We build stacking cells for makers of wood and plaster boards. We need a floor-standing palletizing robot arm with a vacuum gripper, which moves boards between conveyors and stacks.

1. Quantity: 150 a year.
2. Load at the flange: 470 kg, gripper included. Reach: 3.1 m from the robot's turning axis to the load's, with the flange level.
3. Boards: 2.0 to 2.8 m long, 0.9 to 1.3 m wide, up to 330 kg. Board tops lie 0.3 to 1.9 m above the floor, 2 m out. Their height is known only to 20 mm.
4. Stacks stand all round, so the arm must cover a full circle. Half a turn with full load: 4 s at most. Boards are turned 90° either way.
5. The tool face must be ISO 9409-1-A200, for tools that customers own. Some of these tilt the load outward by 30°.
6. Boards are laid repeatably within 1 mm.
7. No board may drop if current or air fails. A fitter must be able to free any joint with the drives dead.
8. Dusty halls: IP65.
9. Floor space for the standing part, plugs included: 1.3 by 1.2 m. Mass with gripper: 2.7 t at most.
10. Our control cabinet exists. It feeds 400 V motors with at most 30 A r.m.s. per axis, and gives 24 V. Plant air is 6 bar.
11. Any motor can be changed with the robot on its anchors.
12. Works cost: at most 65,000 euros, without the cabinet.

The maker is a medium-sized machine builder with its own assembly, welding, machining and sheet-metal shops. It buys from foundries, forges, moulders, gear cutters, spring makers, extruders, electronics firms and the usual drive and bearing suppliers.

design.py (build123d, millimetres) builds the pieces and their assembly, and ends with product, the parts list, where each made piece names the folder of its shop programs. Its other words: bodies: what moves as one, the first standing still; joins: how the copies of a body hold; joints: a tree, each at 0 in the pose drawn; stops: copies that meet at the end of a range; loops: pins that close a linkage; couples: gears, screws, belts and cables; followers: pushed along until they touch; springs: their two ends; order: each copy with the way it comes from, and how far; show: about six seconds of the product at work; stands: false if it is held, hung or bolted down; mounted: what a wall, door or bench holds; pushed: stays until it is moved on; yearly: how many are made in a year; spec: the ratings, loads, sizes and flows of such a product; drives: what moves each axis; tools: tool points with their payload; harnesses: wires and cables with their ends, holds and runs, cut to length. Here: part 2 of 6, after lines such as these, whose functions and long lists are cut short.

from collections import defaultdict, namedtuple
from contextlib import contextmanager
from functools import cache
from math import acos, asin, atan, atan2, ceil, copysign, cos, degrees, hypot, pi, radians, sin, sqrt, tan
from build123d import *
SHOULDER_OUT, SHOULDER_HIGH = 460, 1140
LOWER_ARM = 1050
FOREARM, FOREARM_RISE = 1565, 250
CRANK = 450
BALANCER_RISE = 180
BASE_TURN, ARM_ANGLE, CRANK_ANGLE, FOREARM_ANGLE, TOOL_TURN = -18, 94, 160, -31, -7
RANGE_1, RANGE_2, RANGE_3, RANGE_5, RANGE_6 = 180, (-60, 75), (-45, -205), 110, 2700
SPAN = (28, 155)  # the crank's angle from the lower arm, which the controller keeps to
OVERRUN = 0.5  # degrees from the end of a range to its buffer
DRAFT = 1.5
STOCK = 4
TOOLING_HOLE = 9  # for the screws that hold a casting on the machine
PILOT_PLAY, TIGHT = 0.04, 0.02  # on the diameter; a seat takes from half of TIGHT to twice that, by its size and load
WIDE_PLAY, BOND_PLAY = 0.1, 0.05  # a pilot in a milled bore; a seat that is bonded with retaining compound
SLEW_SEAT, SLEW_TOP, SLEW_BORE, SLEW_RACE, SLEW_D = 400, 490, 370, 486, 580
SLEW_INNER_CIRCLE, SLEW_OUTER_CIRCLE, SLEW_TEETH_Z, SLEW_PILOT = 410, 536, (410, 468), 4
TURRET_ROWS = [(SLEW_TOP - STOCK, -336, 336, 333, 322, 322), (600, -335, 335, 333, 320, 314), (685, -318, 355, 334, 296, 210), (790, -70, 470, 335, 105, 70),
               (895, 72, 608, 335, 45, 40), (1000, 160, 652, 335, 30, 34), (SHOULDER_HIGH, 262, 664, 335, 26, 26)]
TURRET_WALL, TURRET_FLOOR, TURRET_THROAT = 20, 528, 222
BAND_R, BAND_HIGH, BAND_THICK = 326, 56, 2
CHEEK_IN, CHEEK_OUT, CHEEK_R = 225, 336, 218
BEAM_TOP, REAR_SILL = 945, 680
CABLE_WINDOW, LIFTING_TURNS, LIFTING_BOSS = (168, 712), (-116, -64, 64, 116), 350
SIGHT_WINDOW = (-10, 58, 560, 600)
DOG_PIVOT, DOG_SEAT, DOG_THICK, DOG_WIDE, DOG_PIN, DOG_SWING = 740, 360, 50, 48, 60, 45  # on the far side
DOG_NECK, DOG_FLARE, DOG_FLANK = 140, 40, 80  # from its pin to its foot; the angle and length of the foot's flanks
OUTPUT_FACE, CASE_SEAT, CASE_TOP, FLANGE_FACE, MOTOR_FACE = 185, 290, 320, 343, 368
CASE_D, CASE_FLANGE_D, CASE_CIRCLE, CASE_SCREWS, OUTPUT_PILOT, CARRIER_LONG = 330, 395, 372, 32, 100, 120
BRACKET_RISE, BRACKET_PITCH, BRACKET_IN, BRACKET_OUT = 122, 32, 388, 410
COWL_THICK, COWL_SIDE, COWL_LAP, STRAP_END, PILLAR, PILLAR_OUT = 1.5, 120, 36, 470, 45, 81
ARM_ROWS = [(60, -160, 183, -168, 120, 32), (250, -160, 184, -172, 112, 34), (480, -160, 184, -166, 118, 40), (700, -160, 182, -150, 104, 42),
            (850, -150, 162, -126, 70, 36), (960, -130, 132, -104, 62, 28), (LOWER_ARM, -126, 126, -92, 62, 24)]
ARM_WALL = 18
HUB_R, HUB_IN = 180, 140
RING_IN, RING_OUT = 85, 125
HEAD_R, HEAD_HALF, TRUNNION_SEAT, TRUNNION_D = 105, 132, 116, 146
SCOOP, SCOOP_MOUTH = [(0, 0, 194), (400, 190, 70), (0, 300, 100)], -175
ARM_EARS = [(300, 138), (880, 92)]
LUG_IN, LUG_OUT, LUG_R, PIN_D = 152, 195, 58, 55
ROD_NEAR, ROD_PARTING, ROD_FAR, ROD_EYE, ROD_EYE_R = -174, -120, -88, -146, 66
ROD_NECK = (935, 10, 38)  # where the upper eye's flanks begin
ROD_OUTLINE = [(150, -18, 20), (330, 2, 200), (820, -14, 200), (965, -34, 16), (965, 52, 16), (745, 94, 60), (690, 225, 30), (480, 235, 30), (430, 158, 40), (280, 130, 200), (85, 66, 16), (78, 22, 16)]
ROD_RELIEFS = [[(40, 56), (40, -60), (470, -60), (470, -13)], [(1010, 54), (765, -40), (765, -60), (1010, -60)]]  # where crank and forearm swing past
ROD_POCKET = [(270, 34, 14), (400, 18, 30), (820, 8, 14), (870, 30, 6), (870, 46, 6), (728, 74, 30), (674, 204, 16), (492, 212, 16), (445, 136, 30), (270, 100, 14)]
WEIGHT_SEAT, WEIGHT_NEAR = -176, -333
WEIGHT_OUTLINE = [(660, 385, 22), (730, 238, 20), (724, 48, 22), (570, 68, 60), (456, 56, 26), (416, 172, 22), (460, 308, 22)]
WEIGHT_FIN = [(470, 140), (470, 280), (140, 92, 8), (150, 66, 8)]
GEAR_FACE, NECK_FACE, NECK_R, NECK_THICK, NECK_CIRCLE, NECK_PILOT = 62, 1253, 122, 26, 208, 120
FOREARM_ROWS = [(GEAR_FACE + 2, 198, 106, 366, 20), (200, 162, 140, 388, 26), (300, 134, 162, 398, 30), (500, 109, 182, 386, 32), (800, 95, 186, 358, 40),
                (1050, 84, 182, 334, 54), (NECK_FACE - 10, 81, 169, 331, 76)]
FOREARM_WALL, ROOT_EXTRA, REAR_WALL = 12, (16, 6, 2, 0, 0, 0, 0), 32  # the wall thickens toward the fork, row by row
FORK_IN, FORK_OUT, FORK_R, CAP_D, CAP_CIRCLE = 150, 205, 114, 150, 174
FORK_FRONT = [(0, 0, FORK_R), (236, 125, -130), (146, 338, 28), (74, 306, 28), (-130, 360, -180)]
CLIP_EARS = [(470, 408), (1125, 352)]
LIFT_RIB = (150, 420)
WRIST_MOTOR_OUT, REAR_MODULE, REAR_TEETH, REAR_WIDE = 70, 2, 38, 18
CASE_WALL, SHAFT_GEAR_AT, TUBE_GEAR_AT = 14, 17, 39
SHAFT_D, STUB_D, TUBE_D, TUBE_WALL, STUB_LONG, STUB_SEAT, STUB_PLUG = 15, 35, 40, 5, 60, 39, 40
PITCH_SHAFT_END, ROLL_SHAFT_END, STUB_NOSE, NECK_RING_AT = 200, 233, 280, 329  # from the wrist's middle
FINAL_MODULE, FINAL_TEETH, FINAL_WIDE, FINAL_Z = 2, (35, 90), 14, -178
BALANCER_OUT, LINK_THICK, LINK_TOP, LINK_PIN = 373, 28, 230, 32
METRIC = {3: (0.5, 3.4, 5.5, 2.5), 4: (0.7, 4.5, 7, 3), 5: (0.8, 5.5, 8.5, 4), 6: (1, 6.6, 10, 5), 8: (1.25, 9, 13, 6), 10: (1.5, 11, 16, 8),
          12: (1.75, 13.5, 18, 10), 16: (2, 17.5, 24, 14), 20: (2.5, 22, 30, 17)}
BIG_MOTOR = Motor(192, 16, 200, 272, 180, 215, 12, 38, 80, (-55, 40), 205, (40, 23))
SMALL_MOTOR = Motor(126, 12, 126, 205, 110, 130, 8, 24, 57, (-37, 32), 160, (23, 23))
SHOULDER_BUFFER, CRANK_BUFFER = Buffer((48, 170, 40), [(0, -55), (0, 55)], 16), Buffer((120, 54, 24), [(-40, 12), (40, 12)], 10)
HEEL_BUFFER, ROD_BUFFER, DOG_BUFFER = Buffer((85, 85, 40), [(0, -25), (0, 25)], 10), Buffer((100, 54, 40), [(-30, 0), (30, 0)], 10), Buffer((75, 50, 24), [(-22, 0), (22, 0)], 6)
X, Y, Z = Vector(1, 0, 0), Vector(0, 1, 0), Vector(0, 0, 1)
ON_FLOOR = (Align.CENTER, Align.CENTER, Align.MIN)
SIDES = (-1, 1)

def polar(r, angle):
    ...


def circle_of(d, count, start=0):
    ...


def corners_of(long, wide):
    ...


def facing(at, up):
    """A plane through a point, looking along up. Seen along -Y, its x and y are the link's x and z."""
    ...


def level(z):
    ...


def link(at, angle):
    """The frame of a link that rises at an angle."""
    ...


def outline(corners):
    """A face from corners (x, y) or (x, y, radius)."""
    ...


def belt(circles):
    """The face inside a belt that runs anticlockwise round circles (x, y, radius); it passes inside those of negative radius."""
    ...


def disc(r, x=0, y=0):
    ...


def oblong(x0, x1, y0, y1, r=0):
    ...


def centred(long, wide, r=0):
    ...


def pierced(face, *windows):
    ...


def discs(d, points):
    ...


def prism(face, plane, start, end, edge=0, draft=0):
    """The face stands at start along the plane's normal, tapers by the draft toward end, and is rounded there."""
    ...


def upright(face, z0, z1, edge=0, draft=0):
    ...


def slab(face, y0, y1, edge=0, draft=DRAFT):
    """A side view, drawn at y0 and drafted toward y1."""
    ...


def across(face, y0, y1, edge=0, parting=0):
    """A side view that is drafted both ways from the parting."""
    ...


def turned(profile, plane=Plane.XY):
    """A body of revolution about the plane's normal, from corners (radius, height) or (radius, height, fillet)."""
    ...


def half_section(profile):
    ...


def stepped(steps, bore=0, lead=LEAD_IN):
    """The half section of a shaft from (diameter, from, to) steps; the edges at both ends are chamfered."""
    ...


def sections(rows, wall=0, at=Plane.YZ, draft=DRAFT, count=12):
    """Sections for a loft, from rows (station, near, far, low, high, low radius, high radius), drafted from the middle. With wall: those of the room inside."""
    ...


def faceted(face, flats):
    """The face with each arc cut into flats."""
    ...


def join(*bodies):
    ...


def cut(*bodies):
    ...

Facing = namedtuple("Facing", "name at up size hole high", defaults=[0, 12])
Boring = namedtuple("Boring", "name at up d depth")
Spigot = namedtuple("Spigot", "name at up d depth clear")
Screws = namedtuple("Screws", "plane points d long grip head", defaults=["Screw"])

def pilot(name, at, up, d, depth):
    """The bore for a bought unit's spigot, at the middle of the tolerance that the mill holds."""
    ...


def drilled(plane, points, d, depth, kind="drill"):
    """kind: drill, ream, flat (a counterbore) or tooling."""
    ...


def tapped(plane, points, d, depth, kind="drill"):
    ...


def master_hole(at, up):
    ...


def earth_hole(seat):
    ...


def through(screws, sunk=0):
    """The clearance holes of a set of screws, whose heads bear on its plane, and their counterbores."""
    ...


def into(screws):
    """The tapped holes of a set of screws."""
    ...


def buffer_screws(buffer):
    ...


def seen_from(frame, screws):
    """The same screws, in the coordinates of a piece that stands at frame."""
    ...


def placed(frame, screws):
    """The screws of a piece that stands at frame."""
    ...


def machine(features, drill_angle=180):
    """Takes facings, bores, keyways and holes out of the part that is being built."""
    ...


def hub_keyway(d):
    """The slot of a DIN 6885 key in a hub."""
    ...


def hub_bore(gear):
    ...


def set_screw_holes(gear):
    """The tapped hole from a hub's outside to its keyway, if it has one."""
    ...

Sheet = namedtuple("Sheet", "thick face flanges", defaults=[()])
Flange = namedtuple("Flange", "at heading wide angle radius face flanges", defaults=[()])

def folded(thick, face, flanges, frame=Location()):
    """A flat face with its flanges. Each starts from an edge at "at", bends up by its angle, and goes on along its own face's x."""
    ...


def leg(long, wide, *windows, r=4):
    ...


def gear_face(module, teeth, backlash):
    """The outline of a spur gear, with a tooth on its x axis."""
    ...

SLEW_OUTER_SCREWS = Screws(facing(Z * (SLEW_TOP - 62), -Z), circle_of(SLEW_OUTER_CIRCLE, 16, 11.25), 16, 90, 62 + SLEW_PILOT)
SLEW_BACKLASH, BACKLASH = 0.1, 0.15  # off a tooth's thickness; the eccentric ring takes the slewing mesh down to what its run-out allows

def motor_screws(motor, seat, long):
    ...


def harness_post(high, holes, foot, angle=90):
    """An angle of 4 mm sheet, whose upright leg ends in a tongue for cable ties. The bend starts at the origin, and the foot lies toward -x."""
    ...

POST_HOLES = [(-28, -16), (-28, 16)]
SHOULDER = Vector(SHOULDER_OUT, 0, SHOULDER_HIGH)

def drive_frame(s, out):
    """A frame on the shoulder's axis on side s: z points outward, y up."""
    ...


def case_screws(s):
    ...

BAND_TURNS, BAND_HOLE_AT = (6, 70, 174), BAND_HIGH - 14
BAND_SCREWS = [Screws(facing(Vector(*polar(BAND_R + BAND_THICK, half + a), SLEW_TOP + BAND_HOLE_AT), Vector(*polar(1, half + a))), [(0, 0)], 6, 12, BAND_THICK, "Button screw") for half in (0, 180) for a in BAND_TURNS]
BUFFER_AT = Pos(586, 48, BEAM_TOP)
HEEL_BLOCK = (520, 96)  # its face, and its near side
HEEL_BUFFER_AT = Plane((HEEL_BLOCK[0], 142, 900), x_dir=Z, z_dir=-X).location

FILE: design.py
# The stop dog hangs from a cast pin. The block on the base swings it against one of two lugs, and meets a buffer on its foot just beyond half a turn each way.
# The drive's peak torque puts 9 MPa on the buffer and 160 on the neck. In a crash the neck bends, takes 10 kJ before the foot clears the block, and the dog is replaced.
DOG_FRAME = facing((0, DOG_SEAT, DOG_PIVOT), Y).location
DOG_WASHER, DOG_PIN_LONG = (22, 72, 6), DOG_THICK + 1
DOG_SCREW = Screws(level(DOG_PIN_LONG + DOG_WASHER[2]), [(0, 0)], 20, 35, DOG_WASHER[2])
LUG_ROOT, LUG_DRAFT = 10, 0.5
LUG_FACE = DOG_WIDE / 2 - LUG_ROOT * tan(radians(LUG_DRAFT))
DOG_LUG = [(LUG_FACE, 56), (LUG_FACE + 60, 40), (LUG_FACE + 60, 100), (LUG_FACE, 100)]
DOG_LUGS = [Rot(0, 0, -s * DOG_SWING) * outline([(s * x, y, 4) for x, y in DOG_LUG[::s]]) for s in SIDES]
DOG_PAD = belt([(0, 0, 60), (86, -26, 14), (122, 12, 14), (86, 50, 14), (-86, 50, 14), (-122, 12, 14), (-86, -26, 14)])  # it ties the pin to the lugs
TURRET_EARTH = facing((-228, 0, TURRET_FLOOR), Z)
LEVEL_PAD = oblong(60, 220, -90, -50, 6)  # level with the lugs, it carries the turret on the machine
GUIDE_FRAME, GUIDE_THICK, GUIDE_HOLES = Plane((550, 88, BEAM_TOP - 11), x_dir=-X, z_dir=Y).location, 3, (15, 37)
GUIDE_SCREWS = Screws(facing(GUIDE_FRAME.position - X * GUIDE_THICK, -X), [(-y, 0) for y in GUIDE_HOLES], 6, 16, GUIDE_THICK)
MASTER_WAYS = {s: Vector(cos(radians(a)), 0, sin(radians(a))) for s, a in ((1, 180), (-1, CRANK_ANGLE - FOREARM_ANGLE - 90))}  # arm upright; forearm level
TAB_OUT = 188
TURRET_HORN_FRAME, HORN_LONG = link((395, 0, 725), 72), 175  # the harness is tied to it
TURRET_POST_SCREWS = Screws(level(TURRET_FLOOR + 4), [(-TAB_OUT, -16), (-TAB_OUT, 16)], 8, 20, 4)


def turret_sections(wall=0):
    rows = [(z, -half, half, rear, front, r0, r1) for z, rear, front, half, r0, r1 in TURRET_ROWS]
    return sections(rows, wall, Plane((0, 0, 0), x_dir=-Y, z_dir=Z), draft=2, count=14)


@cache
def turret_skin():
    with BuildPart() as turret:
        loft(turret_sections(), clean=False)
        join(across(disc(CHEEK_R, SHOULDER_OUT, SHOULDER_HIGH), -CHEEK_OUT, CHEEK_OUT, 5))
        join(*[upright(oblong(580, 642, s * 300 - 27, s * 300 + 27, 22), 1190, 1300) for s in SIDES],  # seats for stop blocks
             *[Rot(0, 0, a) * prism(oblong(-26, 26, 552, 672, 6), Plane.YZ, 314, LIFTING_BOSS, 3) for a in LIFTING_TURNS],
             across(oblong(325, 346, 552, 576, 4), -60, 70))  # zero pad
        join(DOG_FRAME * upright(DOG_PAD, CHEEK_IN + 10 - DOG_SEAT, -2, draft=1), DOG_FRAME * upright(LEVEL_PAD, -35, DOG_THICK + 4, draft=DRAFT))
        join(DOG_FRAME * upright(disc(48), -LUG_ROOT, 3, draft=DRAFT), DOG_FRAME * upright(disc(DOG_PIN / 2 + STOCK), -LUG_ROOT, DOG_THICK + 4, draft=DRAFT),
             *[DOG_FRAME * upright(lug, -LUG_ROOT, DOG_THICK + 4, draft=LUG_DRAFT) for lug in DOG_LUGS])
    return turret.part


@cache
def turret_room():
    tab = upright(oblong(-254, 22 - TAB_OUT, -32, 32, 12), SLEW_TOP + 8, TURRET_FLOOR + 1)
    notch = outline([(-150, BEAM_TOP, 30), (165, BEAM_TOP, 30), (CHEEK_IN, 1015, 40), (CHEEK_IN, 1400), (-CHEEK_IN, 1400), (-CHEEK_IN, 1025, 40)])
    with BuildPart() as room:
        loft([faceted(section, 6) for section in turret_sections(TURRET_WALL)], ruled=True, clean=False)  # the core is made of flats
        cut(upright(disc(400), 400, TURRET_FLOOR), prism(oblong(-340, 340, BEAM_TOP - 22, BEAM_TOP), Plane.YZ, 550, 700),
            *[slab(disc(CHEEK_R - 14, SHOULDER_OUT, SHOULDER_HIGH), s * (CHEEK_IN - 5), s * 400, draft=0) for s in SIDES])
        join(slab(outline([(-380, REAR_SILL), (300, REAR_SILL, 10), (300, 800), (548, BEAM_TOP + 5), (548, 1400), (-380, 1400)]), -CHEEK_IN, CHEEK_IN, draft=0),
             prism(notch, Plane.YZ, 540, 720),
             prism(oblong(-228, -60, 690, 885, 16), Plane.YZ, 150, 640),  # window in the front wall
             upright(disc(TURRET_THROAT), SLEW_TOP - 30, TURRET_FLOOR + 10) - tab)
        join(upright(disc(360) - disc(BAND_R), SLEW_TOP - 30, SLEW_TOP + BAND_HIGH + 2))  # seat of the guard band
        cut(TURRET_HORN_FRAME * slab(outline([(0, -24), (HORN_LONG - 70, -9), (HORN_LONG, -9, 4), (HORN_LONG, 9, 4), (0, 9)]), -8, 8, draft=0))
        join(*[turned([(0, 200), (CASE_D / 2 + 3, 200), (CASE_D / 2 + 3, 252), (CASE_D / 2 - STOCK, 256), (CASE_D / 2 - STOCK, CASE_SEAT + STOCK), (195, CASE_SEAT + STOCK), (195, 370), (0, 370)], Plane(drive_frame(s, 0))) for s in SIDES],
             *[slab(Pos(*CABLE_WINDOW) * centred(76, 58, 24), s * 220, s * 365, draft=0) for s in SIDES], slab(oblong(*SIGHT_WINDOW, 6), -290, -365, draft=0))
        cut(slab(oblong(HEEL_BLOCK[0], 700, 800, BEAM_TOP - 1, 3), HEEL_BLOCK[1], CHEEK_IN - 15, draft=0))
    return room.part


TURRET_TOOLING = [(215, 965), (330, 850)]  # holes that hold it on the machine
TURRET_CUTS = [
    *[hole for s in SIDES for hole in drilled(facing(Y * s * CHEEK_OUT, Y * s), [(x, -s * z) for x, z in TURRET_TOOLING], TOOLING_HOLE, TURRET_WALL + 6, "tooling")],
    Facing("foot face", Z * SLEW_TOP, -Z, 2 * BAND_R + 12, 2 * TURRET_THROAT - 8), pilot("slewing ring pilot", Z * SLEW_TOP, -Z, SLEW_D, SLEW_PILOT),
    *[feature for s in SIDES for feature in (Boring("reducer flange recess", SHOULDER + Y * s * CHEEK_OUT, Y * s, CASE_FLANGE_D + 3, CHEEK_OUT - CASE_SEAT),
                                             pilot("reducer pilot", SHOULDER + Y * s * CASE_SEAT, Y * s, CASE_D, 38), *into(case_screws(s)),
                                             *master_hole(SHOULDER + MASTER_WAYS[s] * (CHEEK_R - 5) + Y * s * (CHEEK_IN + 20), MASTER_WAYS[s]))],
    *[hole for a in LIFTING_TURNS for hole in tapped(facing(Z * 584, Vector(*polar(1, a))).offset(LIFTING_BOSS), [(0, 0)], 16, 24)],
    Facing("dog pin end", DOG_FRAME.position + Y * DOG_PIN_LONG, Y, DOG_PIN + 12, 0, 4), Spigot("dog pin", DOG_FRAME.position + Y * DOG_PIN_LONG, Y, DOG_PIN - 2 * WIDE_PLAY, DOG_PIN_LONG, 104),
    *into(placed(DOG_FRAME, DOG_SCREW)), *into(placed(HEEL_BUFFER_AT, buffer_screws(HEEL_BUFFER))), *earth_hole(TURRET_EARTH), *into(GUIDE_SCREWS), *master_hole((346, 0, 564), X),
    *tapped(facing(Z * (SLEW_TOP + SLEW_PILOT), -Z), SLEW_OUTER_SCREWS.points, 16, TURRET_FLOOR - SLEW_TOP - SLEW_PILOT + 5),
    *into(placed(BUFFER_AT, buffer_screws(SHOULDER_BUFFER))), *into(TURRET_POST_SCREWS), *[hole for screw in BAND_SCREWS for hole in into(screw._replace(long=22))],
]


def make_turret():
    with BuildPart() as turret:
        join(turret_skin())
        cut(turret_room())
        machine(TURRET_CUTS, drill_angle=118)
    return turret.part


DOG_TOE = Vector(DOG_WIDE / 2, DOG_NECK) + Vector(*polar(DOG_FLANK, 90 - DOG_FLARE))
DOG_HEEL = DOG_TOE + Vector(*polar(24, 180 - DOG_FLARE))
DOG_SIDE = [(46, -46, 45), (46, 20, 30), (DOG_WIDE / 2, 50, 12), (DOG_WIDE / 2, DOG_NECK, 6), (DOG_TOE.X, DOG_TOE.Y, 4), (DOG_HEEL.X, DOG_HEEL.Y, 12)]
STOP_DOG = Sheet(DOG_THICK, outline(DOG_SIDE + [(-x, y, r) for x, y, r in DOG_SIDE[::-1]]))
DOG_BUFFERS_AT = [Plane((s * (DOG_WIDE / 2 + DOG_TOE.X) / 2, (DOG_NECK + DOG_TOE.Y) / 2, DOG_THICK / 2), x_dir=Vector(*polar(1, 90 - s * DOG_FLARE)), z_dir=Vector(*polar(s, -s * DOG_FLARE))).location for s in SIDES]
DOG_CUTS = [Boring("eye", Z * DOG_THICK, Z, DOG_PIN, DOG_THICK + 1), *[hole for seat in DOG_BUFFERS_AT for hole in into(placed(seat, buffer_screws(DOG_BUFFER)))]]


def make_stop_dog():
    with BuildPart() as dog:
        add(folded(*STOP_DOG))
        machine(DOG_CUTS)
    return dog.part


# The cable guide keeps the harness off the far hub's screws; its foot is screwed to the back of the turret's beam.
CABLE_GUIDE = Sheet(GUIDE_THICK, outline([(6, -11), (30, -11, 6), (86, 66, 20), (94, 258, 20), (20, 254, 20), (6, 74), (6, 11)]),
                    [Flange((6, 0), 180, 22, -90, GUIDE_THICK, leg(46, 22, *discs(METRIC[6][1], [(y - GUIDE_THICK, 0) for y in GUIDE_HOLES])))])


def make_cable_guide():
    with BuildPart() as guide:
        add(folded(*CABLE_GUIDE))
    return guide.part


BAND_GAP = 0.4  # degrees at each end
BAND_CUTS = [hole for screw in BAND_SCREWS[:len(BAND_TURNS)] for hole in through(seen_from(Pos(Z * SLEW_TOP), screw))]


def make_guard_band():
    with BuildPart() as band:
        revolve(Rot(0, 0, BAND_GAP) * half_section([(BAND_R, 0), (BAND_R + BAND_THICK, 0), (BAND_R + BAND_THICK, BAND_HIGH), (BAND_R, BAND_HIGH)]), Axis.Z, 180 - 2 * BAND_GAP)
        machine([hole._replace(depth=BAND_THICK + 1) for hole in BAND_CUTS])
    return band.part


TURRET_POST_X = -64
TURRET_POST = harness_post(250, discs(METRIC[8][1], [(x - TURRET_POST_X, y) for x, y in TURRET_POST_SCREWS.points]), TAB_OUT + TURRET_POST_X + 14)


def make_turret_post():
    with BuildPart() as post:
        add(folded(*TURRET_POST))
    return post.part


# The motor flange's origin is the middle of its back face.
FLANGE_THICK, BOSS_THICK, FLANGE_PILOT = FLANGE_FACE - CASE_TOP, MOTOR_FACE - CASE_TOP, 326
OIL_HOLES = [(-46, -120), (-120, 46)]
SHOULDER_MOTOR_SCREWS = motor_screws(BIG_MOTOR, level(BOSS_THICK), 40)
BRACKET_SCREWS = Screws(level(BRACKET_OUT - 13 - CASE_TOP), [(k * BRACKET_PITCH, BRACKET_RISE) for k in range(-2, 3)], 12, 50, BRACKET_OUT - 13 - MOTOR_FACE)


@cache
def motor_flange_skin():
    boss = outline([(-106, -106, 16), (106, -106, 16), (106, 104, 16), (84, 141, 10), (-84, 141, 10), (-106, 104, 16)])
    with BuildPart() as flange:
        join(upright(disc(CASE_FLANGE_D / 2), -3, FLANGE_THICK + 2, draft=DRAFT), upright(boss, FLANGE_THICK, BOSS_THICK + 3, draft=3))
        cut(upright(disc(FLANGE_PILOT / 2 - 3), -4, 9, 4, 5), upright(disc(74), -4, BOSS_THICK + 4, draft=3))
    return flange.part


MOTOR_FLANGE_CUTS = [
    *tapped(level(FLANGE_THICK + 2), OIL_HOLES, 10, 20, "tooling"),
    Facing("back face", Vector(), -Z, CASE_FLANGE_D + 10, FLANGE_PILOT - 14), pilot("reducer pilot", Vector(), -Z, FLANGE_PILOT, 7),
    Facing("screw ring", Z * FLANGE_THICK, Z, CASE_FLANGE_D + 10, 338), Facing("motor seat", Vector(0, 18, BOSS_THICK), Z, (222, 256)),
    pilot("motor pilot", Z * BOSS_THICK, Z, BIG_MOTOR.spigot, 9),
    *through(Screws(level(FLANGE_THICK), circle_of(CASE_CIRCLE, CASE_SCREWS), 12, 0, FLANGE_THICK)), *into(SHOULDER_MOTOR_SCREWS), *into(BRACKET_SCREWS),
]


def make_motor_flange():
    with BuildPart() as flange:
        join(motor_flange_skin())
        machine(MOTOR_FLANGE_CUTS)
    return flange.part


# The fan cowl's origin is the middle of its outer face; its four sides fold toward the motor.
COWL_RADIUS, FAN, FAN_THICK, FAN_HOLES = 1.5, 120, 25, corners_of(105, 105)
COWL_END = MOTOR_FACE + BIG_MOTOR.long + PILLAR + COWL_THICK
PILLAR_SCREWS = Screws(facing((0, 0, 0), -Z), [(0, s * PILLAR_OUT) for s in SIDES], 5, 10, COWL_THICK, "Button screw")  # two pillars on the motor's end carry the face
COWL_HALF = BIG_MOTOR.flats / 2 + COWL_THICK - COWL_RADIUS
GRILLE = [Pos(11 * i, 11 * j) * centred(8, 8) for i in range(-6, 7) for j in range(-6, 7) if hypot(i, j) < 5.9]
COWL_FACE = outline([(u, v) for k in range(4) for x, y in ((COWL_HALF, -COWL_SIDE / 2), (COWL_HALF, COWL_SIDE / 2), (COWL_HALF - 6, COWL_SIDE / 2))
                     + ((COWL_SIDE / 2, COWL_HALF - 6),) for u, v in [((x, y), (-y, x), (-x, -y), (y, -x))[k]]])
# Three straps lie on the motor's flats, and reach under the cowl's sides. A strap is drawn in the motor's frame, with x along the motor.
STRAP_TURNS, STRAP_HOLE_AT, LAP_HOLE_AT = (0, 180, 270), 44, COWL_END - 22 - MOTOR_FACE
STRAP_FRAMES = [Rot(0, 0, a) * Plane((BIG_MOTOR.flats / 2, 0, 0), x_dir=Z, z_dir=X).location for a in STRAP_TURNS]
STRAP_SCREWS = Screws(level(COWL_THICK), [(STRAP_END + 10 - MOTOR_FACE, s * STRAP_HOLE_AT) for s in SIDES], 5, 10, COWL_THICK, "Button screw")
STRAP_SMALL_SCREWS = Screws(level(COWL_THICK), [(BIG_MOTOR.long - 8, 0), (BIG_MOTOR.long - 36, -13), (BIG_MOTOR.long - 36, 13)], 4, 6, COWL_THICK, "Button screw")
LAP_SCREWS = Screws(level(2 * COWL_THICK), [(LAP_HOLE_AT, s * 36) for s in SIDES], 4, 6, COWL_THICK, "Button screw")
COWL_STRAP = Sheet(COWL_THICK, pierced(oblong(STRAP_END - MOTOR_FACE, LAP_HOLE_AT + 10, -COWL_SIDE / 2, COWL_SIDE / 2, 3), *discs(METRIC[5][1], STRAP_SCREWS.points), *discs(METRIC[4][1], STRAP_SMALL_SCREWS.points)))
STRAP_CUTS = tapped(level(COWL_THICK), LAP_SCREWS.points, 4, COWL_THICK + 2)
LAP_HOLES = discs(METRIC[4][1], [(COWL_END - MOTOR_FACE - COWL_THICK - COWL_RADIUS - x, y) for x, y in LAP_SCREWS.points])
FAN_COWL = Sheet(COWL_THICK, pierced(COWL_FACE, *GRILLE, *discs(METRIC[4][1], FAN_HOLES), *discs(METRIC[5][1], PILLAR_SCREWS.points)),
                 [Flange(polar(COWL_HALF, a), a, COWL_SIDE, 90, COWL_RADIUS, leg(COWL_LAP, COWL_SIDE, *LAP_HOLES * (a in STRAP_TURNS))) for a in (90, 270, 0, 180)])
FAN_SCREWS = Screws(facing((0, 0, 0), -Z), FAN_HOLES, 4, 10, COWL_THICK, "Button screw")


def make_fan_cowl():
    with BuildPart() as cowl:
        add(folded(*FAN_COWL))
    return cowl.part


def make_cowl_strap():
    with BuildPart() as strap:
        add(folded(*COWL_STRAP))
        machine(STRAP_CUTS)
    return strap.part


# The balancer bracket is drawn in the motor flange's frame, moved to the pin's axis on the motor seat.
BRACKET_FRAME = Pos(0, BALANCER_RISE, BOSS_THICK)
BRACKET_THICK, BRACKET_STEP = BRACKET_OUT - MOTOR_FACE, BRACKET_IN - MOTOR_FACE
BRACKET_FOOT = BRACKET_RISE - BALANCER_RISE
BRACKET_OUTLINE = outline([(-88, BRACKET_FOOT - 16, 3), (88, BRACKET_FOOT - 16, 3), (88, BRACKET_FOOT + 16, 6), (24, 44, 30), (-24, 44, 30), (-88, BRACKET_FOOT + 16, 6)])
KEEPER_THICK, KEEPER_PIN_HOLES, KEEPER_HOLE = 5, [(-8, 4), (8, 4)], (0, -30)
KEEPER_SCREWS = Screws(level(BRACKET_THICK + KEEPER_THICK), [*KEEPER_PIN_HOLES, KEEPER_HOLE], 6, 16, KEEPER_THICK)
BRACKET_CUTS = [Boring("pin bore", Z * BRACKET_THICK, Z, LINK_PIN + TIGHT, BRACKET_THICK - BRACKET_STEP + 1), *through(seen_from(BRACKET_FRAME, BRACKET_SCREWS), sunk=13),
                *into(KEEPER_SCREWS._replace(points=[KEEPER_HOLE]))]
BRACKET_RELIEF = oblong(-120, 120, BRACKET_FOOT + 16, 80)


def make_balancer_bracket():
    with BuildPart() as bracket:
        extrude(BRACKET_OUTLINE, BRACKET_THICK, Z)
        extrude(BRACKET_RELIEF, BRACKET_STEP, Z, mode=Mode.SUBTRACT)
        machine(BRACKET_CUTS)
    return bracket.part


PIN_KEEPER = Sheet(KEEPER_THICK, pierced(belt([(0, -30, 12), (7, 4, 13), (-7, 4, 13)]), *discs(METRIC[6][1], KEEPER_SCREWS.points)))


def make_pin_keeper():
    with BuildPart() as keeper:
        add(folded(*PIN_KEEPER))
    return keeper.part


LINK_PIN_HEAD = BALANCER_OUT - LINK_THICK / 2 - 0.5 - MOTOR_FACE
BALANCER_PIN = stepped([(44, LINK_PIN_HEAD - 2.5, LINK_PIN_HEAD), (LINK_PIN - PILOT_PLAY, LINK_PIN_HEAD, BRACKET_THICK)], lead=0.5)
BALANCER_PIN_CUTS = into(KEEPER_SCREWS._replace(points=KEEPER_PIN_HOLES))


def make_balancer_pin():
    with BuildPart() as pin:
        revolve(half_section(BALANCER_PIN), Axis.Z)
        machine(BALANCER_PIN_CUTS)
    return pin.part


# ---------------------------------------------------------------- lower arm, crank, rod and counterweight

OUTPUT_POINTS = [polar(r, a + b) for a in (0, 120, 240) for r, b in ((103, -17), (103, 0), (103, 17), (75, -12), (75, 12))]
ARM_SCREWS = Screws(facing(Y * HUB_IN, -Y), OUTPUT_POINTS, 16, 70, OUTPUT_FACE - HUB_IN)
CRANK_SCREWS = Screws(facing(-Y * (OUTPUT_FACE + CARRIER_LONG), -Y), OUTPUT_POINTS, 16, 150, CARRIER_LONG)
OUTPUT_DOWELS = [polar(128, 0)]  # the pilot centres, and one diamond pin clocks
SUPPORT_BEARING = (260, 320, 28)


def output_dowel_holes(plane):
    return drilled(plane, OUTPUT_DOWELS, 16, 23, "ream")


def trunnion_screws(s):
    return Screws(facing((LOWER_ARM, s * HEAD_HALF, 0), Y * s), circle_of(118, 12), 12, 40, HEAD_HALF - TRUNNION_SEAT)


def arm_sections(wall=0):
    return sections([(*row, row[-1]) for row in ARM_ROWS], wall)


def crank_scoop(grow):
    """The hollow in the arm's near side that the crank swings into."""
    return belt([(x, z, r + grow) for x, z, r in SCOOP])


# Buffers of axis 3: one on the scoop's wall meets the crank, and one that is let into the arm's back meets the flank of the rod's upper eye.
SCOOP_WALL = atan2(SCOOP[1][1], SCOOP[1][0]) + asin((SCOOP[0][2] - SCOOP[1][2]) / hypot(*SCOOP[1][:2]))
CRANK_BUFFER_AT = link((0, 0, 0), degrees(SCOOP_WALL)) * Pos(290, SCOOP_MOUTH, -SCOOP[0][2]) * Rot(DRAFT, 0, 0) * Pos(0, 22, 0)
EYE_FLANK = atan2(-ROD_NECK[1], LOWER_ARM - ROD_NECK[0]) - asin((ROD_EYE_R - ROD_NECK[2]) / hypot(LOWER_ARM - ROD_NECK[0], ROD_NECK[1]))

UPPER_EYE_AT_STOP = link((0, 0, 0), SPAN[1] + OVERRUN) * Pos(CRANK, (ROD_EYE + ROD_FAR) / 2, 0) * Rot(0, SPAN[1] + OVERRUN, 0) * Pos(LOWER_ARM, 0, 0)
ROD_BUFFER_AT = UPPER_EYE_AT_STOP * Rot(0, -degrees(EYE_FLANK), 0) * Pos(-54, 0, -ROD_EYE_R - ROD_BUFFER.size[2]) * Rot(DRAFT, 0, 0)
# The heel on the far hub meets the rear buffer of axis 2. It is drawn as it stands then, about the shoulder's axis
HEEL_FRAME, HEEL_FACE = Rot(0, 90 - RANGE_2[0] + OVERRUN, 0), HEEL_BLOCK[0] - HEEL_BUFFER.size[2] - SHOULDER_OUT
HEEL_TIP, HEEL_IN = 284, 100
HEEL = [(HEEL_FACE, -150), (HEEL_FACE - 120, -120), (HEEL_FACE - 34, -HEEL_TIP, 12), (HEEL_FACE, -HEEL_TIP, 3)]
HEEL_PAD = [(HEEL_FACE, -194, 3), (HEEL_FACE - 60, -194, 12), (HEEL_FACE - 28, -HEEL_TIP, 8), (HEEL_FACE, -HEEL_TIP, 3)]
EARTH_EAR = (965, 80)
ARM_EARTH = facing((EARTH_EAR[0], 10, EARTH_EAR[1]), Y)


def heel():
    return [HEEL_FRAME * slab(outline(HEEL), HUB_IN, OUTPUT_FACE - 1, draft=0), HEEL_FRAME * slab(outline(HEEL_PAD), HEEL_IN, HUB_IN, draft=0)]


def rod_buffer_seat(grow, low, high):
    """A block round the rod buffer's seat, from a little inside the buffer out past the arm's near side."""
    long, wide, _ = ROD_BUFFER.size
    return ROD_BUFFER_AT * slab(oblong(-long / 2 - grow, long / 2 + grow, low, high, 4), wide / 2 + grow, -wide, draft=0)


@cache
def lower_arm_skin():
    with BuildPart() as arm:
        loft(arm_sections(), clean=False)
        join(across(disc(HEAD_R, LOWER_ARM), -HEAD_HALF - 3, HEAD_HALF + 3, 4),
             across(oblong(80, 168, -184, -150, 5), -18, 158),  # pad that meets the buffer
             *[across(belt([(x - 30, z - 40, 10), (x + 30, z - 40, 10), (x, z, 16)]), -10, 10) for x, z in ARM_EARS],
             across(belt([(EARTH_EAR[0] - 16, EARTH_EAR[1] - 28, 6), (EARTH_EAR[0] + 16, EARTH_EAR[1] - 28, 6), (*EARTH_EAR, 11)]), -10, 10))
        cut(slab(crank_scoop(0), SCOOP_MOUTH, -RING_OUT + 2), *[slab(disc(TRUNNION_D / 2 - STOCK, LOWER_ARM), s * (HEAD_HALF + 4), s * (TRUNNION_SEAT + 3), draft=3) for s in SIDES])
        join(across(disc(HUB_R), -RING_OUT - 3, OUTPUT_FACE + 3))
        join(*heel(), ROD_BUFFER_AT * slab(oblong(-54, 54, -45, 0, 3), -ROD_BUFFER_AT.position.Y - 20, -ROD_BUFFER.size[1] / 2 - 2, draft=0))
        cut(rod_buffer_seat(6, 0, 70))
    return arm.part


@cache
def lower_arm_room():
    with BuildPart() as room:
        loft(arm_sections(ARM_WALL), clean=False)
        join(slab(disc(HEAD_R - 22, LOWER_ARM), -90, 90, draft=0))
        cut(slab(crank_scoop(ARM_WALL), -RING_OUT + ARM_WALL + 2, -200, draft=0), slab(disc(HUB_R + 6), HUB_IN - 2, 250, draft=0), slab(disc(HUB_R + 8), -RING_IN, -250, draft=0),
            *[slab(disc(HEAD_R - 18, LOWER_ARM), s * 82, s * 200, draft=0) for s in SIDES])
        join(prism(oblong(-RING_IN, HUB_IN - 2, -260, 78, 26), Plane((0, 0, 0), x_dir=Y, z_dir=-Z), -230, 230),  # the fork's gap
             prism(oblong(-RING_IN + 10, HUB_IN - 14, -125, 84, 20), Plane.YZ.rotated((0, 0, 0)), 40, 200),
             slab(disc(SUPPORT_BEARING[1] / 2 - 8), -60, -170, draft=0),
             upright(oblong(660, 800, -45, 45, 30), 20, 150))  # the harness leaves here
        cut(slab(outline([(300, 105), (300, 20, 6), (230, 20, 4), (230, 2, 4), (324, 2, 14), (330, 105)]), -8, 8, draft=0))  # it is tied to this horn
        cut(*heel(), rod_buffer_seat(6 + ARM_WALL, -ARM_WALL - 2, 70))
    return room.part


LOWER_ARM_CUTS = [
    *drilled(facing(-Y * 10, -Y), ARM_EARS, TOOLING_HOLE, 20, "tooling"),
    Facing("reducer face", Y * OUTPUT_FACE, Y, 2 * HUB_R), pilot("reducer pilot", Y * OUTPUT_FACE, Y, OUTPUT_PILOT, 8),
    Facing("ring face", -Y * RING_OUT, -Y, 2 * HUB_R), Boring("support bearing seat", -Y * RING_OUT, -Y, SUPPORT_BEARING[1] - 2 * TIGHT, SUPPORT_BEARING[2]),
    *[feature for s in SIDES for feature in (Facing("head face", Vector(LOWER_ARM, s * HEAD_HALF, 0), Y * s, 2 * HEAD_R, TRUNNION_D - 14),
                                             Boring("trunnion seat", Vector(LOWER_ARM, s * HEAD_HALF, 0), Y * s, TRUNNION_D, HEAD_HALF - TRUNNION_SEAT), *into(trunnion_screws(s)))],
    *through(ARM_SCREWS, sunk=2), *output_dowel_holes(facing(Y * OUTPUT_FACE, Y)), *tapped(facing((124, 70, -184), -Z), [(0, k * 55) for k in (-1, 0, 1)], 12, 20),
    *into(placed(CRANK_BUFFER_AT, buffer_screws(CRANK_BUFFER))), *into(placed(ROD_BUFFER_AT, buffer_screws(ROD_BUFFER))), *earth_hole(ARM_EARTH),
    *master_hole((0, (HUB_IN + OUTPUT_FACE) / 2, HUB_R + 1), Z),
]


def make_lower_arm():
    with BuildPart() as arm:
        join(lower_arm_skin())
        cut(lower_arm_room())
        machine(LOWER_ARM_CUTS)
    return arm.part


def pin_boss_cuts(x, z, tall=12):
    """Both faces and the bore of a boss that carries a rod pin."""
    return [Facing("pin head seat", Vector(x, -LUG_OUT, z), -Y, 2 * LUG_R + 16, 0, tall), Boring("pin bore", Vector(x, -LUG_OUT, z), -Y, PIN_D - TIGHT, LUG_OUT - LUG_IN + 6),
            Facing("spacer seat", Vector(x, -LUG_IN, z), Y, 2 * ROD_EYE_R + 16)]


CRANK_WEB = 146
CRANK_ACCESS = [polar(hypot(x, z), degrees(atan2(z, x)) + ARM_ANGLE - CRANK_ANGLE) for x, z in OUTPUT_POINTS]


@cache
def crank_skin():
    shape = belt([(0, 0, 172), (CRANK, 0, LUG_R)])
    with BuildPart() as crank:
        join(slab(shape, -LUG_IN - 3, -OUTPUT_FACE + 2, 5), slab(disc(168), -LUG_IN - 3, -OUTPUT_FACE - 3), slab(belt([(300, 0, 52), (CRANK, 0, LUG_R - 2)]), -LUG_IN - 3, -LUG_OUT - 3, 4),
             slab(disc(LUG_R - 2, CRANK), -LUG_IN - 3, -LUG_IN + 3), slab(disc(166), -LUG_IN - 3, -CRANK_WEB + 6, 4),
             slab(disc(141), -LUG_IN - 3, -RING_OUT + 3), slab(disc(SUPPORT_BEARING[0] / 2 + STOCK), -RING_OUT, -RING_OUT + SUPPORT_BEARING[2] + 3))
        cut(slab(disc(120), -RING_IN, -CRANK_WEB))
    return crank.part


CRANK_CUTS = [
    *drilled(facing(-Y * (OUTPUT_FACE - 2), -Y), [(215, 75), (215, -75)], TOOLING_HOLE, OUTPUT_FACE - LUG_IN - 5, "tooling"),
    Facing("reducer face", -Y * OUTPUT_FACE, -Y, 344), pilot("reducer pilot", -Y * OUTPUT_FACE, -Y, OUTPUT_PILOT, 8), *pin_boss_cuts(CRANK, 0),
    Facing("spigot end", Y * (SUPPORT_BEARING[2] - RING_OUT), Y, 290, 230), Spigot("bearing seat", Y * (SUPPORT_BEARING[2] - RING_OUT), Y, SUPPORT_BEARING[0] + 2 * TIGHT, SUPPORT_BEARING[2], 310),
    *into(CRANK_SCREWS._replace(long=CRANK_SCREWS.long + 12)), *drilled(facing(-Y * OUTPUT_FACE, -Y), CRANK_ACCESS, 25, OUTPUT_FACE - CRANK_WEB + 2),
    *output_dowel_holes(facing(-Y * OUTPUT_FACE, -Y)), *master_hole((0, -(LUG_IN + OUTPUT_FACE) / 2, -178), -Z),
]


def make_crank():
    with BuildPart() as crank:
        join(crank_skin())
        machine(CRANK_CUTS)
    return crank.part


ROD_BEARING, ROD_BEARING_AT = (PIN_D, 90, 46), -138
POCKET_FLOOR = -146
WEIGHT_SCREWS = Screws(facing(Y * (POCKET_FLOOR - 2), Y), [(520, -105), (520, -180), (650, -100), (650, -172)], 16, 60, POCKET_FLOOR - 2 - WEIGHT_SEAT)
COVER_THICK = 8


def cover_screws(x):
    return Screws(facing((x, ROD_FAR + COVER_THICK, 0), Y), circle_of(110, 6), 6, 20, COVER_THICK)


@cache
def rod_skin():
    with BuildPart() as link_rod:
        join(across(outline(ROD_OUTLINE), ROD_NEAR, ROD_FAR - 2, 8, ROD_PARTING), slab(oblong(490, 680, 70, 205, 20), ROD_NEAR + 4, WEIGHT_SEAT - 3),
             across(belt([(0, 0, ROD_EYE_R), (170, 20, 44)]), ROD_EYE, ROD_FAR + 3, 0, ROD_PARTING), across(belt([ROD_NECK, (LOWER_ARM, 0, ROD_EYE_R)]), ROD_EYE, ROD_FAR + 3, 0, ROD_PARTING))
        cut(slab(outline(ROD_POCKET), ROD_FAR + 5, POCKET_FLOOR, 4, 2.5), *[slab(disc(41, x), ROD_FAR + 4, ROD_EYE - 1, draft=2) for x in (0, LOWER_ARM)],
            slab(oblong(100, 245, 8, 52, 14), ROD_FAR + 5, ROD_PARTING - 6, 4, 3), *[slab(outline(relief), ROD_NEAR - 1, ROD_EYE - 1, draft=6) for relief in ROD_RELIEFS])
    return link_rod.part


ROD_CUTS = [
    *drilled(facing(Y * ROD_NEAR, -Y), [(310, 70), (780, 40)], TOOLING_HOLE, POCKET_FLOOR - ROD_NEAR, "tooling"),
    *[feature for x in (0, LOWER_ARM) for feature in (Facing("cover seat", Vector(x, ROD_FAR, 0), Y, 2 * ROD_EYE_R + 6),
                                                      Boring("bearing seat", Vector(x, ROD_FAR, 0), Y, ROD_BEARING[1] - TIGHT, ROD_FAR - ROD_BEARING_AT), *into(cover_screws(x)))],
    Facing("weight seat", Vector(585, WEIGHT_SEAT, 137), -Y, (204, 150)), *through(WEIGHT_SCREWS, sunk=2),
]


def make_parallel_rod():
    with BuildPart() as link_rod:
        join(rod_skin())
        machine(ROD_CUTS)
    return link_rod.part


@cache
def counterweight_skin():
    with BuildPart() as weight:
        join(slab(outline(WEIGHT_OUTLINE), WEIGHT_SEAT - 3, WEIGHT_NEAR, 10), slab(outline(WEIGHT_FIN), WEIGHT_SEAT - 3, WEIGHT_SEAT - 25, 4),
             slab(oblong(490, 680, 76, 205, 20), WEIGHT_SEAT - 3, WEIGHT_SEAT + 3))
        cut(slab(disc(38, 585, 140), WEIGHT_SEAT + 4, WEIGHT_SEAT - 40, 10, 8), slab(oblong(520, 660, 222, 290, 25), WEIGHT_SEAT, WEIGHT_SEAT - 40, 10, 8))
    return weight.part


WEIGHT_CUTS = [*drilled(facing(Y * (WEIGHT_SEAT - 25), -Y), [(190, 103), (390, 160)], TOOLING_HOLE, 22, "tooling"), Facing("seat", Vector(585, WEIGHT_SEAT, 140), Y, (204, 144)), *into(WEIGHT_SCREWS)]


def make_counterweight():
    with BuildPart() as weight:
        join(counterweight_skin())
        machine(WEIGHT_CUTS)
    return weight.part


# A rod pin runs inward from its head: through the lug, a spacer and the bearing, to a KM11 lock nut (M55 x 2).
ROD_NUT_AT = LUG_OUT + ROD_BEARING_AT + ROD_BEARING[2]
ROD_PIN_THREAD = (PIN_D, 2, ROD_NUT_AT + 1, ROD_NUT_AT + 14)
ROD_PIN_SEAT = (PIN_D + 2 * TIGHT, 0, ROD_NUT_AT - 4)
ROD_PIN = stepped([(66, -5, 0), ROD_PIN_SEAT, (PIN_D - 3, ROD_NUT_AT - 4, ROD_NUT_AT + 1), (PIN_D - TIGHT, *ROD_PIN_THREAD[2:])], lead=1.5)
# The upper pin has a keeper on its head, whose tail is screwed to the forearm over a sleeve.
ROD_KEEPER_SCREWS = Screws(facing(Z * (-5 - KEEPER_THICK), -Z), [(-10, 7), (10, 7)], 6, 16, KEEPER_THICK)
KEEPER_SLEEVE = (6.4, 11, 5)
ROD_KEEPER_TAIL = ROD_KEEPER_SCREWS._replace(points=[(0, -42)], long=20, grip=KEEPER_SLEEVE[2] + KEEPER_THICK)
ROD_KEEPER = Sheet(KEEPER_THICK, pierced(belt([(0, -42, 11), (10, 7, 13), (-10, 7, 13)]), *discs(METRIC[6][1], ROD_KEEPER_SCREWS.points + ROD_KEEPER_TAIL.points)))
ROD_SPACER = stepped([(68, 0, LUG_IN + ROD_BEARING_AT)], PIN_D + 0.2, 0.5)
COVER_SPIGOT = ROD_FAR - ROD_BEARING_AT - ROD_BEARING[2]
ROD_COVER = stepped([(ROD_BEARING[1] - 0.1, -COVER_SPIGOT, 0), (128, 0, COVER_THICK)], 80, 0.5)
ROD_COVER_CUTS = through(cover_screws(0)._replace(plane=level(COVER_THICK)))


def make_rod_pin():
    with BuildPart() as pin:
        revolve(half_section(ROD_PIN), Axis.Z)
    return pin.part


def make_upper_rod_pin():
    with BuildPart() as pin:
        revolve(half_section(ROD_PIN), Axis.Z)
        machine(into(ROD_KEEPER_SCREWS))
    return pin.part


def make_rod_keeper():
    with BuildPart() as keeper:
        add(folded(*ROD_KEEPER))
    return keeper.part


def make_rod_spacer():
    with BuildPart() as spacer:
        revolve(half_section(ROD_SPACER), Axis.Z)
    return spacer.part


def make_rod_cover():
    with BuildPart() as cover:
        revolve(half_section(ROD_COVER), Axis.Z)
        machine(ROD_COVER_CUTS)
    return cover.part


# ---------------------------------------------------------------- elbow and forearm

# Trunnion and cap are drawn outward from the middle plane; a KM16 lock nut (M80 x 2) preloads the taper bearings.
ELBOW_BEARING, ELBOW_BEARING_AT, ELBOW_SEAL, CAP_THICK = (80, 125, 30), 190, (80, 110, 10), 14
ELBOW_NUT_AT = ELBOW_BEARING_AT + ELBOW_BEARING[2]
EYE_BEARING, EYE_OUTER_WIDE, EYE_WASHER = (50, 75, 35), 28, (17.5, 56, 5)
EYE_SHOULDER = BALANCER_OUT - EYE_BEARING[2] / 2
TRUNNION_THREAD = (80, 2, ELBOW_NUT_AT + 1, ELBOW_NUT_AT + 19)
TRUNNION_SEATS = [(ELBOW_BEARING[0] + TIGHT, 165, ELBOW_NUT_AT - 4), (EYE_BEARING[0] - TIGHT, EYE_SHOULDER, EYE_SHOULDER + EYE_BEARING[2] - 1)]
TRUNNION = stepped([(TRUNNION_D - WIDE_PLAY, TRUNNION_SEAT, HEAD_HALF), (92, HEAD_HALF, TRUNNION_SEATS[0][1]), TRUNNION_SEATS[0], (77, ELBOW_NUT_AT - 4, ELBOW_NUT_AT + 1),
                    (80 - TIGHT, *TRUNNION_THREAD[2:]), (76, TRUNNION_THREAD[3], EYE_SHOULDER - 12), (EYE_WASHER[1], EYE_SHOULDER - 12, EYE_SHOULDER), TRUNNION_SEATS[1]])
EYE_SCREW = Screws(level(EYE_SHOULDER + EYE_BEARING[2] + EYE_WASHER[2]), [(0, 0)], 16, 30, EYE_WASHER[2] + 1)  # with its washer it clamps the balancer's bearing
TRUNNION_CUTS = through(trunnion_screws(1)._replace(plane=level(HEAD_HALF))) + into(EYE_SCREW)
CAP_SCREWS = Screws(level(FORK_OUT + CAP_THICK), circle_of(CAP_CIRCLE, 12), 10, 35, CAP_THICK)
CAP_FOOT, CAP_TOP = 168, FORK_OUT + CAP_THICK
ELBOW_CAP = stepped([(CAP_D - WIDE_PLAY, CAP_FOOT, FORK_OUT), (200, FORK_OUT, CAP_TOP)])[:-2] + [
    (ELBOW_BEARING[1] / 2 + 1, CAP_TOP), (ELBOW_BEARING[1] / 2 - TIGHT, CAP_TOP - 1), (ELBOW_BEARING[1] / 2 - TIGHT, ELBOW_BEARING_AT), (ELBOW_SEAL[1] / 2, ELBOW_BEARING_AT),
    (ELBOW_SEAL[1] / 2, CAP_FOOT + 6), (48, CAP_FOOT + 6), (48, CAP_FOOT)]


def make_trunnion():
    with BuildPart() as trunnion:
        revolve(half_section(TRUNNION), Axis.Z)
        machine(TRUNNION_CUTS)
    return trunnion.part


def make_elbow_cap():
    with BuildPart() as cap:
        revolve(half_section(ELBOW_CAP), Axis.Z)
        machine(through(CAP_SCREWS))
    return cap.part


TAIL = polar(CRANK, CRANK_ANGLE - FOREARM_ANGLE)
TUBE_AXIS = Vector(0, 0, FOREARM_RISE)
NECK_SCREWS = Screws(facing(TUBE_AXIS + X * (NECK_FACE - NECK_THICK), -X), circle_of(NECK_CIRCLE, 12, 15), 10, 50, NECK_THICK)
NECK_DOWEL = [polar(NECK_CIRCLE / 2, 0)]  # it clocks the wrist
REAR_BEARING, TUBE_SEAL = (STUB_D, 62, 14), (TUBE_D, 52, 7)
REAR_SEAL_AT = TUBE_GEAR_AT + STUB_SEAT + 3
TAIL_PIN = Pos(TAIL[0], -LUG_OUT, TAIL[1]) * facing((0, 0, 0), Y).location
GEAR_CASE_FRAME = Plane(TUBE_AXIS, x_dir=Y, z_dir=X).location
GEAR_CASE_SCREWS = Screws(facing(Z * 12, -Z), [(s * y, -z) for s in SIDES for y, z in ((122, 88), (122, -34), (48, -50))], 10, 70, GEAR_FACE - 12)
GEAR_CASE_DOWELS = [(-86, -44), (86, -44)]
FOREARM_EARTH = Plane(Pos(LIFT_RIB[0] - 10, 0, LIFT_RIB[1] - 14) * Rot(0, 0, -DRAFT) * facing(Y * 16, -X).location)  # behind the lifting rib


def forearm_sections(wall=0):
    extras = [extra * bool(wall) for extra in ROOT_EXTRA]
    return sections([(x, e - half, half - e, low + e, high - e, r + 2 * e, r + 2 * e) for (x, half, low, high, r), e in zip(FOREARM_ROWS, extras)], wall, count=14)


@cache
def forearm_skin():
    with BuildPart() as arm:
        loft(forearm_sections(), clean=False)
        join(slab(belt([*FORK_FRONT, (*TAIL, LUG_R + 2)]), -FORK_IN, -FORK_OUT + 1, 18), slab(belt([*FORK_FRONT, (-140, 86, 40)]), FORK_IN, FORK_OUT - 1, 18))
        join(*[slab(disc(104), s * (FORK_OUT - 24), s * (FORK_OUT + 3)) for s in SIDES], slab(disc(LUG_R - 8, *TAIL), -FORK_IN - 5, -FORK_IN + 1),
             prism(disc(NECK_R), facing(TUBE_AXIS, X), NECK_FACE - NECK_THICK, NECK_FACE + STOCK),
             prism(oblong(-136, 136, 182, 356, 14), Plane.YZ, GEAR_FACE - 3, GEAR_FACE + 10),
             across(oblong(LIFT_RIB[0] - 10, LIFT_RIB[0] + 10, 360, LIFT_RIB[1] + 14, 5), -60, 60),
             *[across(belt([(x - 40, z - 34, 8), (x + 40, z - 38, 8), (x, z, 13)]), -12, 12) for x, z in CLIP_EARS])
        cut(slab(outline([(-375, -22, 8), (-130, -30, 12), (-130, 78, 12)]), -FORK_OUT, -FORK_OUT + 20, 4, 8))
    return arm.part


@cache
def forearm_room():
    with BuildPart() as room:
        loft([faceted(section, 6) for section in forearm_sections(FOREARM_WALL)], ruled=True, clean=False)  # the core is made of flats
        cut(prism(centred(400, 400), facing(TUBE_AXIS, X), 0, GEAR_FACE + REAR_WALL), prism(centred(400, 400), facing(TUBE_AXIS, X), NECK_FACE - NECK_THICK - 4, NECK_FACE + 40))
        join(prism(disc(NECK_PILOT / 2 - STOCK), facing(TUBE_AXIS, X), NECK_FACE - 60, NECK_FACE + 40), prism(disc(22), facing(TUBE_AXIS, X), 20, GEAR_FACE + REAR_WALL + 10),
             slab(outline([(-392, -160), (-384, -80, 12), (-330, -52), (-130, -44, 8), (-130, -160)]), -FORK_IN + 5, -164, draft=0),  # the lower arm passes here at full stretch
             *[slab(disc(CAP_D / 2 - STOCK), s * 120, s * 240, draft=0) for s in SIDES])
    return room.part


FOREARM_CUTS = [
    *drilled(facing(-Y * 12, -Y), CLIP_EARS, TOOLING_HOLE, 24, "tooling"), *drilled(facing(-Y * (FORK_OUT - 20), -Y), [(-240, 0)], TOOLING_HOLE, FORK_OUT - 20 - FORK_IN, "tooling"),
    *drilled(facing((LIFT_RIB[0] + 10, 0, LIFT_RIB[1]), X), [(-42, 0), (42, 0)], TOOLING_HOLE, 20, "tooling"),
    *[feature for s in SIDES for feature in (Facing("cap seat", Y * s * FORK_OUT, Y * s, 214), Boring("cap bore", Y * s * FORK_OUT, Y * s, CAP_D, FORK_OUT - FORK_IN + 2),
                                             *into(CAP_SCREWS._replace(plane=facing(Y * s * CAP_TOP, Y * s))))],
    *pin_boss_cuts(*TAIL, tall=14),
    Facing("wrist seat", TUBE_AXIS + X * NECK_FACE, X, 2 * NECK_R + 6), Boring("seat of wrist and neck ring", TUBE_AXIS + X * NECK_FACE, X, NECK_PILOT, NECK_THICK),
    Facing("gear case seat", Vector(GEAR_FACE, 0, 269), -X, (276, 180), 0, 6), Boring("bearing seat", TUBE_AXIS + X * GEAR_FACE, -X, REAR_BEARING[1] - TIGHT, TUBE_GEAR_AT + STUB_SEAT - GEAR_FACE),
    Boring("seal seat", TUBE_AXIS + X * (TUBE_GEAR_AT + STUB_SEAT), -X, TUBE_SEAL[1], REAR_SEAL_AT + TUBE_SEAL[2] - TUBE_GEAR_AT - STUB_SEAT),
    *drilled(facing(TUBE_AXIS + X * NECK_FACE, X), NECK_DOWEL, 10, 18, "ream"), *into(placed(TAIL_PIN, ROD_KEEPER_TAIL)), *earth_hole(FOREARM_EARTH),
    *through(NECK_SCREWS), *into(placed(GEAR_CASE_FRAME, GEAR_CASE_SCREWS)),
    *drilled(Plane(GEAR_CASE_FRAME * facing(Z * GEAR_FACE, -Z).location), [(y, -z) for y, z in GEAR_CASE_DOWELS], 8, 14, "ream"),
]


def make_forearm():
    with BuildPart() as arm:
        join(forearm_skin())
        cut(forearm_room())
        machine(FOREARM_CUTS)
    return arm.part


# The gear case above the elbow: z runs forward from the motors' seat, x across the arm, y up.
WRIST_MOTOR_RISE = sqrt((REAR_MODULE * REAR_TEETH) ** 2 - WRIST_MOTOR_OUT ** 2)
WRIST_MOTORS = [(s * WRIST_MOTOR_OUT, WRIST_MOTOR_RISE) for s in SIDES]
GEAR_CASE_OUTLINE, GEAR_WAY = oblong(-135, 135, -64, 102, 12), 88
GEAR_CASE_POCKET = belt([(0, 0, 44), (*WRIST_MOTORS[1], 46), (0, 110, -56), (*WRIST_MOTORS[0], 46)])
WRIST_MOTOR_SCREWS = [motor_screws(SMALL_MOTOR, facing((x, y, 0), -Z), 25) for x, y in WRIST_MOTORS]
TOOL_PLATE_AT = Plane((-90, 102, 52), x_dir=Z, z_dir=Y).location
TOOL_PLATE_SCREWS = placed(TOOL_PLATE_AT, Screws(level(4), TOOL_PLATE_HOLES := [(-26, -16), (-26, 16)], 8, 16, 4))
ELBOW_POST_AT, ELBOW_POST_LONG, ELBOW_POST_ANGLE = Plane((0, 102, 12), x_dir=-Z, z_dir=Y).location, 230, 25
ELBOW_POST_SCREWS = placed(ELBOW_POST_AT, Screws(level(4), POST_HOLES, 8, 16, 4))
CASE_PLUGS = {26: facing((WRIST_MOTOR_OUT, 102, 38), Y), 20: facing((0, -64, 38), -Y)}  # filler and drain, by the wall that they pierce; the oil is measured in
GEAR_CASE_CUTS = [*[hole for wall, plug in CASE_PLUGS.items() for hole in tapped(plug, [(0, 0)], 10, wall + 6)], *into(ELBOW_POST_SCREWS), *[pilot("motor pilot", Vector(x, y, 0), -Z, SMALL_MOTOR.spigot, 8) for x, y in WRIST_MOTORS], *through(GEAR_CASE_SCREWS, sunk=12),
                  *[hole for screws in WRIST_MOTOR_SCREWS for hole in into(screws._replace(long=screws.long + 3))], *drilled(level(GEAR_FACE), GEAR_CASE_DOWELS, 8, 14, "ream"), *into(TOOL_PLATE_SCREWS)]


def make_gear_case():
    with BuildPart() as case:
        extrude(GEAR_CASE_OUTLINE, GEAR_FACE, Z)
        extrude(level(CASE_WALL) * GEAR_CASE_POCKET, GEAR_FACE, Z, mode=Mode.SUBTRACT)
        with Locations(WRIST_MOTORS):
            Cylinder(GEAR_WAY / 2, CASE_WALL, align=ON_FLOOR, mode=Mode.SUBTRACT)
        machine(GEAR_CASE_CUTS)
    return case.part


# The plate on the gear case where the tool's air and signal lines plug in
TOOL_SOCKETS = [(40, 22), (40, -22)]
TOOL_PLATE = Sheet(4, pierced(outline([(0, -44), (0, 44), (-42, 44, 6), (-42, -44, 6)]), *discs(METRIC[8][1], TOOL_PLATE_HOLES)),
                   [Flange((0, 0), 0, 88, 90, 4, leg(62, 88, *discs(20.4, TOOL_SOCKETS), r=8))])


def make_tool_plate():
    with BuildPart() as plate:
        add(folded(*TOOL_PLATE))
    return plate.part


ELBOW_POST = harness_post(ELBOW_POST_LONG, discs(METRIC[8][1], POST_HOLES), 44, ELBOW_POST_ANGLE)


def make_elbow_post():
    with BuildPart() as post:
        add(folded(*ELBOW_POST))
    return post.part


# Spur gears: teeth from z = 0, hub diameter, whole length, bore, and set screw. A gear without one is bonded on.
Spur = namedtuple("Spur", "module teeth wide hub long bore screw", defaults=[None])
MOTOR_GEAR = Spur(REAR_MODULE, REAR_TEETH, REAR_WIDE, 44, TUBE_GEAR_AT + REAR_WIDE - SHAFT_GEAR_AT, SMALL_MOTOR.shaft, (6, 8, 29))
SHAFT_GEAR = Spur(REAR_MODULE, REAR_TEETH, REAR_WIDE, 28, REAR_WIDE + 2, SHAFT_D)
TUBE_GEAR = Spur(REAR_MODULE, REAR_TEETH, REAR_WIDE, 50, GEAR_FACE - TUBE_GEAR_AT, STUB_D)
FINAL_PINION = Spur(FINAL_MODULE, FINAL_TEETH[0], FINAL_WIDE, 28, FINAL_WIDE + 2, SHAFT_D)
FINAL_WHEEL = Spur(FINAL_MODULE, FINAL_TEETH[1], FINAL_WIDE, 50, FINAL_WIDE + 2, SMALL_MOTOR.shaft)


def spur_blank(gear):
    tip, bore = gear.module * (gear.teeth + 2) / 2, hub_bore(gear) / 2
    return [(tip, 0), (tip, gear.wide), (gear.hub / 2, gear.wide), (gear.hub / 2, gear.long - 0.5), (gear.hub / 2 - 0.5, gear.long),
            (bore + 0.5, gear.long), (bore, gear.long - 0.5), (bore, 0.5), (bore + 0.5, 0)]


def spur_gear(gear):
    with BuildPart() as wheel:
        revolve(half_section(spur_blank(gear)), Axis.Z)
        cut(upright(pierced(disc(gear.module * gear.teeth), gear_face(gear.module, gear.teeth, BACKLASH)), -1, gear.wide + 1), upright(hub_keyway(gear.bore), -1, gear.long + 1))
        if gear.screw:
            machine(set_screw_holes(gear))
    return wheel.part


def make_motor_gear():
    return spur_gear(MOTOR_GEAR)


def make_shaft_gear():
    return spur_gear(SHAFT_GEAR)


def make_tube_gear():
    return spur_gear(TUBE_GEAR)


def make_final_pinion():
    return spur_gear(FINAL_PINION)


def make_final_wheel():
    return spur_gear(FINAL_WHEEL)


# The drive tube turns axis 5; a stub is pressed into each end. It is held at the elbow, and floats in a second bearing in the neck.
# The drive shaft runs inside it, for axis 6. Both stay in the forearm when the wrist comes off: their splined ends slide in two greased muffs on the wrist's own shafts.
STUB_FRONT = FOREARM - STUB_NOSE
NECK_BEARING_AT = NECK_RING_AT + 2
FRONT_STUB_SEAT = NECK_BEARING_AT + REAR_BEARING[2] - STUB_NOSE
FRONT_STUB_LONG = FRONT_STUB_SEAT + 10
TUBE_LONG = STUB_FRONT - TUBE_GEAR_AT - STUB_LONG - FRONT_STUB_LONG
TUBE_BORE = TUBE_D - 2 * TUBE_WALL
TUBE_SEATS = [(TUBE_BORE + 0.2, 0, STUB_PLUG + 1), (TUBE_BORE + 0.2, TUBE_LONG - STUB_PLUG - 1, TUBE_LONG)]  # ground inside
NEEDLE_BEARING, HOLLOW = (SHAFT_D, 21, 16), 19


def needle_seat(end, way):
    """The corners of a needle bearing's seat in a hollow shaft, from its mouth inward."""
    _, d, deep = NEEDLE_BEARING
    return [(d / 2 + 0.5, end), (d / 2, end + way * 0.5), (d / 2, end + way * deep), (HOLLOW / 2, end + way * deep)]
